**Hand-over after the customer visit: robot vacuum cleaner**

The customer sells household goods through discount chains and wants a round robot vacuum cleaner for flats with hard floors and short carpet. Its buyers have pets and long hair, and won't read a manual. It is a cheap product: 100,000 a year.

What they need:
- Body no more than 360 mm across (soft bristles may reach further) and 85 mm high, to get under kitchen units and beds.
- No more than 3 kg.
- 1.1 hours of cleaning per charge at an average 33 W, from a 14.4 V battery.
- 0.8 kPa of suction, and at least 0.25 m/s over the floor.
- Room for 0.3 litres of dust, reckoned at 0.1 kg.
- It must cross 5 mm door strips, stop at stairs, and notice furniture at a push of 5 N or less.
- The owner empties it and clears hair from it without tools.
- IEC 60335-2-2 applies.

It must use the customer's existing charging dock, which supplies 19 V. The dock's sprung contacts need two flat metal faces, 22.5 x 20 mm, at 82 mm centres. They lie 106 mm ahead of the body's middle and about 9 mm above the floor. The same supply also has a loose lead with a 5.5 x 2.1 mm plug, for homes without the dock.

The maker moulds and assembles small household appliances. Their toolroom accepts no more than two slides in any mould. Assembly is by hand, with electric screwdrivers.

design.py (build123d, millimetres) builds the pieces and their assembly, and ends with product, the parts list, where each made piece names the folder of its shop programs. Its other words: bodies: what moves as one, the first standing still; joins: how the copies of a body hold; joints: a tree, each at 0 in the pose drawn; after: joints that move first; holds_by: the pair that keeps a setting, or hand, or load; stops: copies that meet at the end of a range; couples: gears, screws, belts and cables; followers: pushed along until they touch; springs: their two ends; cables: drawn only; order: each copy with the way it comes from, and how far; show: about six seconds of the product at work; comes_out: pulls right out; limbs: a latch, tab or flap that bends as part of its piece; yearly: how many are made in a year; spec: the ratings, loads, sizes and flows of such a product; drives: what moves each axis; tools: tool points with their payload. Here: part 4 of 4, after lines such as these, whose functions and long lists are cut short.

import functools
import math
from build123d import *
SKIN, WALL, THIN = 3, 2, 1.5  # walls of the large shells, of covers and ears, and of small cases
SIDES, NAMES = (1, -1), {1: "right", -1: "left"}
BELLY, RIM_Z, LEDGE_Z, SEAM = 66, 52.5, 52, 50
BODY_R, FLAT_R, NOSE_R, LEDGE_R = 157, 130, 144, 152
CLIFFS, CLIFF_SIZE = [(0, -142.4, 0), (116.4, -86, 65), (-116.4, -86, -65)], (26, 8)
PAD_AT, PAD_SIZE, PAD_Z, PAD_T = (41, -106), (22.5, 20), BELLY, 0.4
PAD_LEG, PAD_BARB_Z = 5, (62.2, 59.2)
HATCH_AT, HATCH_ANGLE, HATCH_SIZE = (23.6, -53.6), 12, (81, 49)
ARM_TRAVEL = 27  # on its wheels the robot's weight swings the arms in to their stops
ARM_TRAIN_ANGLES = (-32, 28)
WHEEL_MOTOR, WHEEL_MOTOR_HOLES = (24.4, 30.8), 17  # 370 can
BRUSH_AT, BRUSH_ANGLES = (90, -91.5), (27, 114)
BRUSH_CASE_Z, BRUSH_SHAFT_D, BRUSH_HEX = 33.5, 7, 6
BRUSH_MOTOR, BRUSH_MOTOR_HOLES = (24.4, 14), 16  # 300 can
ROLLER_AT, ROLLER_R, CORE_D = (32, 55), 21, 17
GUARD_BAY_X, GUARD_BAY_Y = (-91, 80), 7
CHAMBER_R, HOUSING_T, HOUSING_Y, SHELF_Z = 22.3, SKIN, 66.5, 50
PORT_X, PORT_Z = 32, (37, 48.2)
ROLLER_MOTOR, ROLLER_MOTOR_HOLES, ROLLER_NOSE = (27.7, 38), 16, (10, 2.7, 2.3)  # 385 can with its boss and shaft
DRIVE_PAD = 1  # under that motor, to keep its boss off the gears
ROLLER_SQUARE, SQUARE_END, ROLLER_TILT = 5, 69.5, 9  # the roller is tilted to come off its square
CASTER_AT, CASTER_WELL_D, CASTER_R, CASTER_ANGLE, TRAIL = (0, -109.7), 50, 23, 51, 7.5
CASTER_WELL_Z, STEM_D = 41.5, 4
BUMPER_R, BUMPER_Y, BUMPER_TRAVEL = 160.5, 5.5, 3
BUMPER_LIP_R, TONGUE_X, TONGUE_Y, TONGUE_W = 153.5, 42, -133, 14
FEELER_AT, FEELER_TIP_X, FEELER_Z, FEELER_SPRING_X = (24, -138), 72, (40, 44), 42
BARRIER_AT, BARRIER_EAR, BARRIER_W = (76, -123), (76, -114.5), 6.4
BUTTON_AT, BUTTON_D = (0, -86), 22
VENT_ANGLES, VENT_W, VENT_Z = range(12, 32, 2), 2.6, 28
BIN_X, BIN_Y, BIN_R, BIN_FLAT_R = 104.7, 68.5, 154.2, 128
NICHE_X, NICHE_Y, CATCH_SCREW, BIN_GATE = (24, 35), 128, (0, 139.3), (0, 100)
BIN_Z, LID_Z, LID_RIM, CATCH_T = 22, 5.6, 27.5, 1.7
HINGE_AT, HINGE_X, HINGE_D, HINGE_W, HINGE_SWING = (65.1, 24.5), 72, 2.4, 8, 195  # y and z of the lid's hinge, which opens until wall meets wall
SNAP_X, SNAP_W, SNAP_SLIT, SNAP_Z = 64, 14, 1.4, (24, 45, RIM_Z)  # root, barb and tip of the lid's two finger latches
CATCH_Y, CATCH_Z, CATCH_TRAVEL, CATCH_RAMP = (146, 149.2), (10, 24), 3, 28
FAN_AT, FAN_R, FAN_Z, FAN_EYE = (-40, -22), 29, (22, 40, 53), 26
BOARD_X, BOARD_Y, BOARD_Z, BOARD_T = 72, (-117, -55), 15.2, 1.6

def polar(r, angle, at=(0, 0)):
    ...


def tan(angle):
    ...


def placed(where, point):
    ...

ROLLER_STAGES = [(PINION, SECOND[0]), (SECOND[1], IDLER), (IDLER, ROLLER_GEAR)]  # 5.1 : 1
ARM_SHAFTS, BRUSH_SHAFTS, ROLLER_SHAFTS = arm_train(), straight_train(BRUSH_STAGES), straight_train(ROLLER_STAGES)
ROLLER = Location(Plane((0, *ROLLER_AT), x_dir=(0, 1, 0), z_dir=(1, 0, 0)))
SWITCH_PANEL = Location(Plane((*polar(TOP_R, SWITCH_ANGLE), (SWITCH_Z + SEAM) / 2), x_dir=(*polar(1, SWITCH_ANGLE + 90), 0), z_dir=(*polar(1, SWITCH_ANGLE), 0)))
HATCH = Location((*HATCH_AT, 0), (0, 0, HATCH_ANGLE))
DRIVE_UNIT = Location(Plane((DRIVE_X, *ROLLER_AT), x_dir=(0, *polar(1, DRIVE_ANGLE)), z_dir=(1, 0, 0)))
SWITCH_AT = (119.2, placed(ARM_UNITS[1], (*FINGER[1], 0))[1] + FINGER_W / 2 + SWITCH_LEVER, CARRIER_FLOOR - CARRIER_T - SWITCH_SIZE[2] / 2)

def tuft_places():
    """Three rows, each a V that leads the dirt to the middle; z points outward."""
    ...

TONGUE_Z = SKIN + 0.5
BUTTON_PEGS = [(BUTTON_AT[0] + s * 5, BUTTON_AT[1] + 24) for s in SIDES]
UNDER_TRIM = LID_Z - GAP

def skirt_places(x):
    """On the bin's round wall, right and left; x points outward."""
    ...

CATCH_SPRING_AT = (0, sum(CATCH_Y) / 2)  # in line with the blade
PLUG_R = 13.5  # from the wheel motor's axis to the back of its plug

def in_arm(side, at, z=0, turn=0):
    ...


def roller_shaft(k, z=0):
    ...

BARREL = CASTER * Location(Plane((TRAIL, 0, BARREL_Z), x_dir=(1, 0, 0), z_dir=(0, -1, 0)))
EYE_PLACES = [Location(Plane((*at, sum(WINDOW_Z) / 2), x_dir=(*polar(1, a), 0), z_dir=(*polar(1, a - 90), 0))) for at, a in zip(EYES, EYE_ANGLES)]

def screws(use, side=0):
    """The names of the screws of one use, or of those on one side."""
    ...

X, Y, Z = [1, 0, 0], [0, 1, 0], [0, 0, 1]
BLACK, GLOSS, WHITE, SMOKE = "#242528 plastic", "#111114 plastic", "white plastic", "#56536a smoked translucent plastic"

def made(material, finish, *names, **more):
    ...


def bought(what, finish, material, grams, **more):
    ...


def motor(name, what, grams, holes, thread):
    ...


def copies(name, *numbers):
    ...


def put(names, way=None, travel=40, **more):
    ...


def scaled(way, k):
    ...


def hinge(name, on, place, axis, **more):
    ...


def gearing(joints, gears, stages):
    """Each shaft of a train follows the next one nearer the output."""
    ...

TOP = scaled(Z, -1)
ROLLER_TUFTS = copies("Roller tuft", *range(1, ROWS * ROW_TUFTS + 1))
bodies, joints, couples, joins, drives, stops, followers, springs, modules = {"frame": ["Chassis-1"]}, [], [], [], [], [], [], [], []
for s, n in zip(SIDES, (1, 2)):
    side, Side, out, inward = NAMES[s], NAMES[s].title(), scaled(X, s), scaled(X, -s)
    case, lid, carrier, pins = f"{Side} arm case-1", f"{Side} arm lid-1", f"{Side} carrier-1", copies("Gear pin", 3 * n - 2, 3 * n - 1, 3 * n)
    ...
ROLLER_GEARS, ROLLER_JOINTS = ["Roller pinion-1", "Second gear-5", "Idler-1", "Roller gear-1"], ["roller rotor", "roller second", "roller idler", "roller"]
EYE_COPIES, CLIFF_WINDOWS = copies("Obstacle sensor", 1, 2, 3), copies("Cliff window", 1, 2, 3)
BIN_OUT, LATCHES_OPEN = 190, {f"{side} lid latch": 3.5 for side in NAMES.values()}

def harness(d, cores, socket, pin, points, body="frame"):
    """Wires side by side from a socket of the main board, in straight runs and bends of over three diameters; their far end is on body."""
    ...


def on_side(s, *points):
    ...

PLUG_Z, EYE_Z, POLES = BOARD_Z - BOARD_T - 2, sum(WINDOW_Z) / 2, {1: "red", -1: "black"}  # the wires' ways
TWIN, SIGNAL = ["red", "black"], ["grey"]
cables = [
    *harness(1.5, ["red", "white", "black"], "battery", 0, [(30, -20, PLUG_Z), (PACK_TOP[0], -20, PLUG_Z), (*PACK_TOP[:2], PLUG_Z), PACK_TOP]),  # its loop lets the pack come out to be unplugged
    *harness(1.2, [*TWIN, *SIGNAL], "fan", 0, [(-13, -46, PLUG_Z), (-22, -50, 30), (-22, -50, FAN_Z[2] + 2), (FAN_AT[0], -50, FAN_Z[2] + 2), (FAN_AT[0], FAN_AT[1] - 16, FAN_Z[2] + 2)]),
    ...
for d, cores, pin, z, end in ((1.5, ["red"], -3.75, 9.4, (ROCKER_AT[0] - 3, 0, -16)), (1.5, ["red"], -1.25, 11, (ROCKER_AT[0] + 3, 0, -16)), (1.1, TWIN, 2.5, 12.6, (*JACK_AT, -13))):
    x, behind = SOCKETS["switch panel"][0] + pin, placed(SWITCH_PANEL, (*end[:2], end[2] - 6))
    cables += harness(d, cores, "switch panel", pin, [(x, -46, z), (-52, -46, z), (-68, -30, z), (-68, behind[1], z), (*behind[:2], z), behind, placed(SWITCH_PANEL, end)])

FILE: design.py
for s, side in NAMES.items():
    hall, eye, leg = placed(in_arm(1, (0, 0), 0, ARM_TRAIN_ANGLES[0]), (0, -PLUG_R, -WHEEL_MOTOR[1] - 4)), EYE_PLACES[1 + s], (s * PAD_AT[0], PAD_AT[1] - PAD_SIZE[1] / 2 + PAD_T / 2)
    tag, behind = placed(DRIVE_UNIT, (ROLLER_SHAFTS[0][0], s * (ROLLER_MOTOR[0] / 2 - 3.5), -ROLLER_MOTOR[1] - DRIVE_PAD - 3)), placed(eye, (0, 0, -16))
    switch, barrier = (SWITCH_AT[0] - 5.08, SWITCH_AT[1] + 4.5), (BARRIER_AT[0], BARRIER_AT[1] + 2.5)
    cables += [
        *harness(1.2, [*TWIN, *SIGNAL], f"{side} wheel", -s, on_side(s, (59, -46, PLUG_Z), (hall[0], -46, PLUG_Z), hall), f"{side} arm"),
        *harness(0.9, ["blue", "blue"], f"{side} wheel", 4 * s, on_side(s, (64, -50.5, PLUG_Z), (100, -50.5, PLUG_Z), (100, switch[1], PLUG_Z), (*switch, PLUG_Z), (*switch, SWITCH_AT[2] - 0.5))),
        *harness(1.6, SIGNAL, f"{side} cliff", 0, on_side(s, (*CLIFFS[1][:2], 14), (*CLIFFS[1][:2], LEDGE_Z - 1.5))),
        *harness(1.6, SIGNAL, f"{side} barrier", 0, on_side(s, (78, -102, PLUG_Z), (*barrier, 14), (*barrier, FEELER_Z[0] - 2))),
        *harness(1.5, SIGNAL, f"{side} eye", 0, [*on_side(s, (35, -124, PLUG_Z), (35, -137, 27), (9, -137, 27), (9, -137, 15.5), (50, -137, 15.5)), (*behind[:2], 14), behind, placed(eye, (0, 0, -10))], "bumper"),
        *harness(1.2, [POLES[s]], "pads", -s, [(24 + s, -123, PLUG_Z), (24 + s, -120, 22), (*leg, 25), (*leg, PAD_BARB_Z[1] - 4.5)]),
        *harness(1.3, [POLES[s]], "roller", s, [(13 + s, -22, PLUG_Z), (13 + s, *tag[1:]), tag])]
    for pole, colour in POLES.items():
        y, tag = BRUSH_AT[1] + pole, (BRUSH_AT[1] + pole * (BRUSH_MOTOR[0] / 2 - 3.5), BRUSH_CASE_Z - BRUSH_MOTOR[1] - 2)
        cables += harness(1.1, [colour], f"{side} brush", -s * pole, on_side(s, (78, y, PLUG_Z), (78, y, 20.5), (62, *tag), (BRUSH_AT[0] - BRUSH_SHAFTS[0][0] + 0.2, *tag)))

product = {
    "name": "Robot vacuum cleaner",
    "yearly": 100000,
    "pieces": {
        **made("PC-ABS", BLACK, "Chassis", "Battery hatch", "Right panel", "Left panel", "Top shell", "Bumper", "Bumper strip"),
        **made("ABS", BLACK, "Right carrier", "Left carrier", "Wheel hub", "Roller housing", "Guard", "Lip bar", "Roller core",
               "Switch panel", "Duct", "Duct lid", "Caster roller", "Drive cap", "Idle cap"),
        **made("PA6", BLACK, "Brush case", "Brush lid", "Drive case", "Drive lid"),
        **made("ABS", GLOSS, "Right arm case", "Left arm case"), **made("PA6", GLOSS, "Right arm lid", "Left arm lid"),
        **made("ABS", "#9a9ca2 frosted translucent plastic", "Button"),  # the board's lamp shines through its cap
        **made("ABS", "#9a9ca2 plastic", "Filter tray"),
        **made("acetal (POM)", WHITE, "Pinion", "Roller pinion", "First gear", "Second gear", "Third gear", "Axle gear", "Brush gear", "Idler", "Bumper arm", "Bumper sleeve"),
        **made("acetal (POM)", BLACK, "Roller gear", "Bearing block", "Caster body", "Catch"),
        **made("PA6", "#e8453c plastic", "Brush core"),
        **made("TPE", "#e8453c rubber", "Brush hub"),
        **made("TPE", "#303134 rubber", "Tyre", "Guard lip"),  # the tyres in a soft compound with a grip of at least 0.7
        **made("PC", "#6c6a7c frosted translucent plastic", "Bin body"),
        **made("PC", SMOKE, "Bin lid", "Catch housing"),
        **made("PC", "clear", "Cliff window"),
        **made("PC", GLOSS, "Bumper window", "Trim panel"),
        **made("rubber", "black rubber", "Bin flap"),
        **made("foam", "dark grey foam", "Port gasket", "Duct gasket", "Fan gasket", "Fan seat", "Battery pad", "Filter foam", "Bin seal"),
        **made("felt", "black felt", "Felt washer"),
        **made("brass C260", "nickel", "Charging pad"),
        **made("cold-heading steel C10C", "zinc steel", "Axle", "Caster stem"),
        **made("spring steel", "steel", "Wheel spring", "Arm spring", "Catch spring"),
        **made("FR4", "green", "Main board"),
        **motor("Wheel", "DC motor 370, 12 V 3 W 5000 rpm, knurled shaft, with Hall encoder", 55, WHEEL_MOTOR_HOLES, 2.5),
        **motor("Brush", "DC motor 300, 12 V 1 W 5000 rpm, knurled shaft", 26, BRUSH_MOTOR_HOLES, 2),
        **motor("Roller", "DC motor 385, 14.4 V 8 W 6700 rpm, knurled 2.3 mm shaft", 75, ROLLER_MOTOR_HOLES, 2.5),
        "Fan housing": bought("brushless DC motor with blower fan and driver, 14.4 V 18 W 15000 rpm", "light grey plastic", "PBT-GF30", 75),
        "Impeller": bought("brushless DC motor with blower fan and driver, 14.4 V 18 W 15000 rpm", BLACK, "PBT-GF30", 20),
        "Battery": bought("Li-ion battery pack 4S1P 18650, 14.4 V 3000 mAh, with protection board and thermistor", "#2d6fd0 plastic", "PVC", 190),
        "Speaker": bought("speaker 20 mm, 8 ohm 0.5 W", "black plastic", "steel", 3),
        "Cliff sensor": bought("reflective infrared sensor module 3.3 V", "dark grey plastic", "PC", 1.5),
        "Obstacle sensor": bought("infrared proximity sensor module with 38 kHz receiver, 3.3 V", "black plastic", "PC", 2),
        "Light barrier": bought("slotted optical sensor with mounting lug, 3.3 V, 3 mm gap", "black plastic", "PC", 1),
        "Drop switch": bought("microswitch D2F-01L with hinge lever, 30 V 0.1 A", "black plastic", "PBT-GF30", 0.5),
        "Drop lever": bought("microswitch D2F-01L with hinge lever, 30 V 0.1 A", "stainless steel", "steel", 0.1),
        "Power switch": bought("rocker switch KCD11, 24 V 3 A", "black plastic", "PA6", 2.5),
        "Charging socket": {"bought": "JACK 5.5x2.1"},
        "Socket nut": {"bought": "ISO4035 M8x1"},
        "Brush ring": bought("O-ring 4 x 1.2, NBR 70", "black rubber", "rubber", 0.03),
        "Side tuft": bought("nylon bristle tuft 3 x 65", "#15151a plastic", "PA6", 0.5, flexible=True),
        "Roller tuft": bought("nylon bristle tuft 2.6 x 17 with its staple", "#15151a plastic", "PA6", 0.08, flexible=True),
        "Filter mesh": bought("nylon filter mesh 120 x 38", WHITE, "PA6", 0.6),
        "Pleated filter": bought("pleated E11 air filter 120 x 38 x 8 with foam edge and pull tabs", "white paper", "foam", 7),
        "Axle bush": bought("sintered bronze flanged bush 5 x 8 x 8, flange 11 x 1.5", "bronze", "sintered bronze", 2),
        "Gear pin": {"bought": "ISO2338 2x14"}, "Short pin": {"bought": "ISO2338 2x10"}, "Roller pin": bought("knurled steel dowel pin 3 x 16", "steel", "steel", 0.9), "Caster axle": {"bought": "ISO2338 3x30"},
        "Stem clip": {"bought": "DIN6799 3.2"}, "Washer": {"bought": "ISO7089 M2.5"}, "Caster washer": {"bought": "ISO7089 M3"},
        "Short screw": {"bought": "TAPPING 2.2x6.5", "finish": "blackened steel"}, "Medium screw": {"bought": "TAPPING 2.2x9.5", "finish": "blackened steel"}, "Long screw": {"bought": "TAPPING 2.2x13"},
        "Body screw": {"bought": "TAPPING 2.9x9.5", "finish": "blackened steel"},
        # the machine screws come with a locking patch on their threads
        "Motor screw": {"bought": "ISO7045 M2.5x5"}, "Long motor screw": {"bought": "ISO7045 M2.5x6"},
        "Small motor screw": {"bought": "ISO7045 M2x4"}, "Axle screw": {"bought": "ISO7045 M2x4", "finish": "blackened steel"}},
    "bodies": {
        **bodies,
        "roller rotor": ["Roller pinion-1", "Roller rotor-1"], "roller second": ["Second gear-5"], "roller idler": ["Idler-1"],
        "roller": ["Roller core-1", "Roller gear-1", "Drive cap-1", "Idle cap-1", "Roller pin-1", *ROLLER_TUFTS],
        "fan": ["Impeller-1"],
        "caster": ["Caster body-1", "Caster stem-1", "Stem clip-1", "Caster axle-1", *copies("Caster washer", 1, 2)], "caster roller": ["Caster roller-1"],
        "bumper": ["Bumper-1", "Bumper strip-1", "Bumper window-1", *EYE_COPIES, *screws("strip")],
        "bin": ["Bin lid-1", "Filter tray-1", "Bin seal-1", "Filter mesh-1", "Filter foam-1", "Pleated filter-1"],
        "dust box": ["Bin body-1", "Bin flap-1", "Catch housing-1", "Catch spring-1", *screws("catch")],
        "catch": ["Catch-1"]},
    "joins": [
        *joins,
        *[[a, b, "press"] for a, b in [("Roller pinion-1", "Roller rotor-1"), *[(pin, half) for pin in copies("Short pin", 1, 2) for half in ("Drive case-1", "Drive lid-1")],
                                       ("Roller pin-1", "Idle cap-1"), ("Caster stem-1", "Caster body-1"),
                                       ("Pleated filter-1", "Filter tray-1"), ("Bin seal-1", "Bin lid-1"), *[(tuft, "Roller core-1") for tuft in ROLLER_TUFTS]]],  # each tuft is driven in with its staple
        # trim, speaker, gaskets and pads are self-adhesive, and the flap is stuck by its upper edge only
        *[[a, b, "glue"] for a, b in [("Trim panel-1", "Top shell-1"), ("Bumper window-1", "Bumper-1"), ("Speaker-1", "Chassis-1"), ("Battery pad-1", "Battery hatch-1"), ("Bin flap-1", "Bin body-1"),
                                      ("Port gasket-1", "Roller housing-1"), ("Duct gasket-1", "Duct-1"), ("Fan gasket-1", "Duct-1"), ("Fan seat-1", "Chassis-1"),
                                      ("Drive cap-1", "Roller core-1"), ("Idle cap-1", "Roller core-1"), ("Bin seal-1", "Filter tray-1"),
                                      *[(eye, "Bumper window-1") for eye in EYE_COPIES], *[(window, "Chassis-1") for window in CLIFF_WINDOWS]]],
        ["Top shell-1", "Button-1", "stake"],  # the two pegs are drawn before they are headed over
        ["Duct lid-1", "Duct-1", "weld"], ["Power switch-1", "Switch panel-1", "snap"],
        ["Guard-1", "Roller housing-1", "snap"], ["Caster axle-1", "Caster body-1", "snap"], ["Stem clip-1", "Caster stem-1", "snap"]],
    "joints": [
        *joints,
        *[hinge(name, "frame", roller_shaft(k, 8), X) for k, name in enumerate(ROLLER_JOINTS)],
        hinge("fan", "frame", Pos(*FAN_AT, FAN_Z[1]), Z),
        hinge("caster", "frame", Pos(*CASTER_AT, CASTER_WELL_Z), Z), hinge("caster roller", "caster", BARREL, list(Plane(BARREL).z_dir)),
        # a hit from the side also swings the bumper a little on its tongues, and moves the arm of that side
        {"name": "bumper", "type": "slide", "on": "frame", "moves": "bumper", "at": [0, TONGUE_Y, TONGUE_Z], "axis": Y, "range": [0, BUMPER_TRAVEL]},
        {"name": "bin", "type": "slide", "on": "frame", "moves": "bin", "at": [0, BIN_Y, LID_RIM], "axis": Y, "range": [0, BIN_OUT], "comes_out": True, "after": {"catch": CATCH_TRAVEL},
         "holds_by": ["Catch-1", "Top shell-1"]},
        hinge("dust box", "bin", Pos(0, *HINGE_AT), X, range=[0, HINGE_SWING], after={"catch": CATCH_TRAVEL, "bin": BIN_OUT, **LATCHES_OPEN}, holds_by=["Bin lid-1", "Bin body-1"]),
        {"name": "catch", "type": "slide", "on": "dust box", "moves": "catch", "at": [0, CATCH_Y[0], BIN_Z], "axis": Z, "range": [0, CATCH_TRAVEL]}],
    "stops": [*stops, *[{"joint": "bumper", "at": at, "between": ["Bumper-1", "Top shell-1"]} for at in (0, BUMPER_TRAVEL)],
              *[{"joint": "catch", "at": at, "between": ["Catch-1", "Catch housing-1"]} for at in (0, CATCH_TRAVEL)], {"joint": "bin", "at": 0, "between": ["Bin lid-1", "Top shell-1"]},
              {"joint": "dust box", "at": 0, "between": ["Bin body-1", "Bin seal-1"]}, {"joint": "dust box", "at": HINGE_SWING, "between": ["Bin body-1", "Bin lid-1"]}],
    # the gears' teeth, pins and journals get a synthetic PTFE grease for plastics before each gearcase is closed
    "couples": [*couples, *gearing(ROLLER_JOINTS, ROLLER_GEARS, ROLLER_STAGES)],
    "followers": followers,
    "limbs": [{"name": "button", "of": "Button-1", "box": [[-15, BUTTON_AT[1] - 15, 0], [15, BUTTON_PEGS[0][1] - 4, BOARD_Z]], "at": [0, BUTTON_PEGS[0][1] - 4, UNDER_TRIM], "axis": scaled(X, -1), "range": [0, 1.4]},
              *[{"name": name, "of": "Bin lid-1", "box": [[s * SNAP_X - SNAP_W / 2 - 0.5, NICHE_Y + 6, SNAP_Z[0] + 1], [s * SNAP_X + SNAP_W / 2 + 0.5, BODY_R, SNAP_Z[2] + 1]],
                 "at": placed(at, (1.3, 0, SNAP_Z[0] + 1)), "axis": list(at.y_axis.direction), "range": [0, angle]} for s, at, (name, angle) in zip(SIDES, skirt_places(SNAP_X), LATCHES_OPEN.items())]],
    "springs": [*springs, {"copy": "Catch spring-1", "from": ["catch", [*CATCH_SPRING_AT, CATCH_Z[0] + WALL]], "to": ["dust box", [*CATCH_SPRING_AT, BIN_Z]]}],
    "drives": [*drives, {"joint": "roller", "by": ["Roller motor-1", "Roller rotor-1"], "rated": 0.04, "peak": 0.18, "speed": 7800},
               {"joint": "fan", "by": ["Fan housing-1", "Impeller-1"], "rated": 0.008, "peak": 0.015, "speed": 90000}],
    "tools": [{"on": "Bin body-1", "at": [0, 100, SEAM], "payload_kg": 0.1}],
    # Rails  VM: 14.4 V, 2.3 A, from the battery through the slow 3 A fuse and the power switch; the 12 V motors get it
    #            pulsed; shunts and encoders report a stall (up to 5 A in all), and the controller stops that motor within a second
    #        VIN: 19 V, 0.7 A, through a diode each from the two pads and the side socket; off the dock, from VM through a third.
    #            The MAX1873T charger runs from it alone, holds 0.6 A and 16.8 V, and so wakes a flat pack, also with the switch off
    #        +3V3: 3.3 V, 0.4 A, from VIN through the AP63203 step-down converter
    # Load or sensor               driver or input                       cable from the main board
    # battery and its thermistor   fuse, charger, ADC                    3 cores, XH plug
    # power switch, side socket    breaks VM: stops all drives; VIN      2 wires and 2 cores, XH plug
    # charging pads                VIN and ground                        2 wires, PH plug
    # wheel motors, 0.58 A at most a DRV8871 bridge each                 5 cores with the Hall encoder, PH plug
    # Hall encoders, drop switches timer and digital inputs              the same plug; 2 cores branch to the switch
    # side brush motors, 0.4 A     AO3400A, diode and shunt each         2 wires each, PH plug
    # roller motor, 2 A            AO3400A, diode and shunt              2 wires, PH plug
    # fan, 1.3 A                   its own driver; PWM and tachometer    4 cores, PH plug
    # 3 cliff, 3 obstacle sensors  inputs; one AO3400A pulses the lamps  4 cores each, GH plug
    # 2 light barriers (bumper)    digital inputs                        4 cores each, GH plug
    # speaker                      AO3400A                               2 cores, GH plug
    # start and stop key           digital input                         on the board, under the button
    "cables": cables,
    "order": [
        *modules,
        {"group": "roller drive", "steps": [
            put("Drive case-1"), put(["Roller motor-1", "Roller rotor-1"], scaled(X, -1)), put(screws("roller motor"), X), put("Roller pinion-1", X), put(copies("Short pin", 1, 2), X),
            *[put(gear, X) for gear in ROLLER_GEARS[1:]], put("Drive lid-1", X)]},
        {"group": "roller tray", "steps": [put("Roller housing-1"), put("@roller drive", X, 60), put(screws("drive"), X), put("Port gasket-1", Y)]},
        {"group": "roller", "steps": [
            put("Roller core-1"), *[put(tuft, list(Plane(ROLLER * Location(plane)).z_dir), 10) for tuft, plane in zip(ROLLER_TUFTS, tuft_places())],
            put("Drive cap-1", X), put("Idle cap-1", scaled(X, -1)), put("Roller pin-1", scaled(X, -1)), put("Bearing block-1", scaled(X, -1))]},

        {"group": "guard", "steps": [put("Guard-1"), put("Guard lip-1", TOP), put("Lip bar-1", TOP), put(screws("lip"), Z)]},
        {"group": "barrel", "steps": [put("Caster roller-1"), put("Caster axle-1", list(Plane(BARREL).z_dir)),
                                      *[put(f"Caster washer-{n}", list(Plane(BARREL).z_dir * s), 10) for s, n in zip(SIDES, (1, 2))]]},
        {"group": "caster", "steps": [put("Caster body-1"), put("Caster stem-1", Z), put("@barrel", Z)]},
        {"group": "duct", "steps": [put("Duct-1"), put("Duct lid-1", TOP), put("Fan gasket-1", Z), put("Duct gasket-1", Y)]},
        {"group": "switch panel", "steps": [
            put("Switch panel-1"), put(["Power switch-1", "Charging socket-1"], list(Plane(SWITCH_PANEL).z_dir)), put("Socket nut-1", list(-Plane(SWITCH_PANEL).z_dir))]},
        {"group": "bumper", "steps": [put("Bumper-1"), put("Bumper window-1", scaled(Y, -1)), *[put(eye, list(-Plane(at).z_dir), 20) for eye, at in zip(EYE_COPIES, EYE_PLACES)]]},
        {"group": "top", "steps": [
            put("Top shell-1"), put("Trim panel-1", TOP), put("Button-1", Z), put("@switch panel", Z), put("@bumper", Z, 60), put(copies("Bumper sleeve", 1, 2), Z), put(screws("sleeves"), Z)]},
        {"group": "hatch", "steps": [put("Battery hatch-1"), put("Battery pad-1", TOP)]},
        {"group": "filter", "steps": [put("Filter tray-1"), put("Bin seal-1", Z), *[put(f"{name}-1", TOP) for name in ("Filter mesh", "Filter foam", "Pleated filter")]]},
        {"group": "lid", "steps": [put("Bin lid-1"), put("@filter", Z)]},
        {"group": "bin", "steps": [
            put("Bin body-1"), put("Bin flap-1", path=[[0, 3, 0], [0, 0, -50]]), put("Catch spring-1", TOP), put("Catch-1", TOP), put("Catch housing-1", Y), put(screws("catch"), Z),
            put("@lid", TOP, 20, turn={"at": [0, *HINGE_AT], "axis": X, "angle": -90})]},
        put("Chassis-1"),
        put(copies("Charging pad", 1, 2), Z), put(copies("Cliff sensor", 1, 2, 3), Z), put(CLIFF_WINDOWS, Z), put(copies("Felt washer", 1, 2), Z), put(["Speaker-1", "Fan seat-1"], TOP, 60),
        put("@caster", Z), put("Stem clip-1", [*polar(1, CASTER_ANGLE + 180), 0], 8),
        *[put(f"@{side} wheel module", TOP, 100) for side in NAMES.values()], put(screws("carrier ears"), TOP, 60), put(screws("carriers"), Z),
        put(["Right panel-1", "Left panel-1"], Z), put(screws("panels"), Z),
        put("@roller tray", TOP, 70), put(screws("housing"), TOP, 60),
        *[put(f"@{side} brush drive", TOP, 70) for side in NAMES.values()], put(screws("brush units"), TOP, 60),
        put(["Fan housing-1", "Impeller-1"], TOP, 60), put("@duct", TOP), put(screws("fan"), TOP),
        put(copies("Bumper arm", 1, 2), TOP), put(copies("Washer", 1, 2), TOP), put(screws("bumper arms"), TOP), put(copies("Arm spring", 1, 2), TOP),
        put(copies("Light barrier", 1, 2), path=[[0, 0, -0.5], [0, 4, 0], [0, 0, -45]]), put(screws("barriers"), TOP),
        put("Main board-1", TOP), put(screws("board"), TOP),
        put("@bin", Y, 100), put("@top", TOP, 70), put(screws("wells"), Z, 60), put("Bumper strip-1", Z), put(screws("strip"), Z),
        put("Battery-1", Z, 50), put("@hatch", path=[placed(Rot(0, 0, HATCH_ANGLE), (0, -3.6, 0.8)), [0, 0, 30]], turn={"at": placed(HATCH, (0, HATCH_SIZE[1] / 2, BELLY - WALL)), "axis": [*polar(1, HATCH_ANGLE), 0], "angle": -12}),
        put(screws("hatch"), Z),
        put("@roller", path=[[-6, 0, 6 * tan(ROLLER_TILT)], [0, 0, 50]], turn={"at": [SQUARE_END + 1.2, *ROLLER_AT], "axis": Y, "angle": ROLLER_TILT}),
        put("@guard", path=[[0, 3.4, 1], [0, 0, 30]], turn={"at": [0, GUARD_BAY_Y, BELLY - WALL], "axis": X, "angle": 16}),
        *[put(f"@{side} brush", Z) for side in NAMES.values()]],
    "show": [
        {"move": {"right arm": -ARM_TRAVEL, "left arm": -ARM_TRAVEL}, "seconds": 0.8},
        {"move": {"right wheel": -360, "left wheel": -360, "right brush": -720, "left brush": 720, "roller": -1080, "fan": -2880, "caster": 90 - CASTER_ANGLE, "caster roller": -720}, "seconds": 2.2, "steady": True},
        {"move": {"bumper": BUMPER_TRAVEL}, "seconds": 0.3},
        {"move": {"bumper": 0, "right wheel": -720, "left wheel": 0, "right brush": -1080, "left brush": 1080, "roller": -1800, "fan": -4320, "caster": -CASTER_ANGLE, "caster roller": -1440}, "seconds": 1.5, "steady": True},
        {"move": {"catch": CATCH_TRAVEL, "right arm": 0, "left arm": 0}, "seconds": 0.5},
        {"move": {"bin": BIN_OUT}, "seconds": 0.8},
        {"move": LATCHES_OPEN, "seconds": 0.2},
        {"move": {"dust box": 100}, "seconds": 0.6}],
    "spec": {"grams": 2600, "volts": 14.4, "watts": 33, "run_hours": 1.1,
             "flows": [{"of": "air", "bar": 0.008, "in": [0, ROLLER_AT[0] + CHAMBER_R, sum(PORT_Z) / 2], "out": [*polar(BODY_R - 1, VENT_ANGLES[4]), SEAM - 10]}]},
}
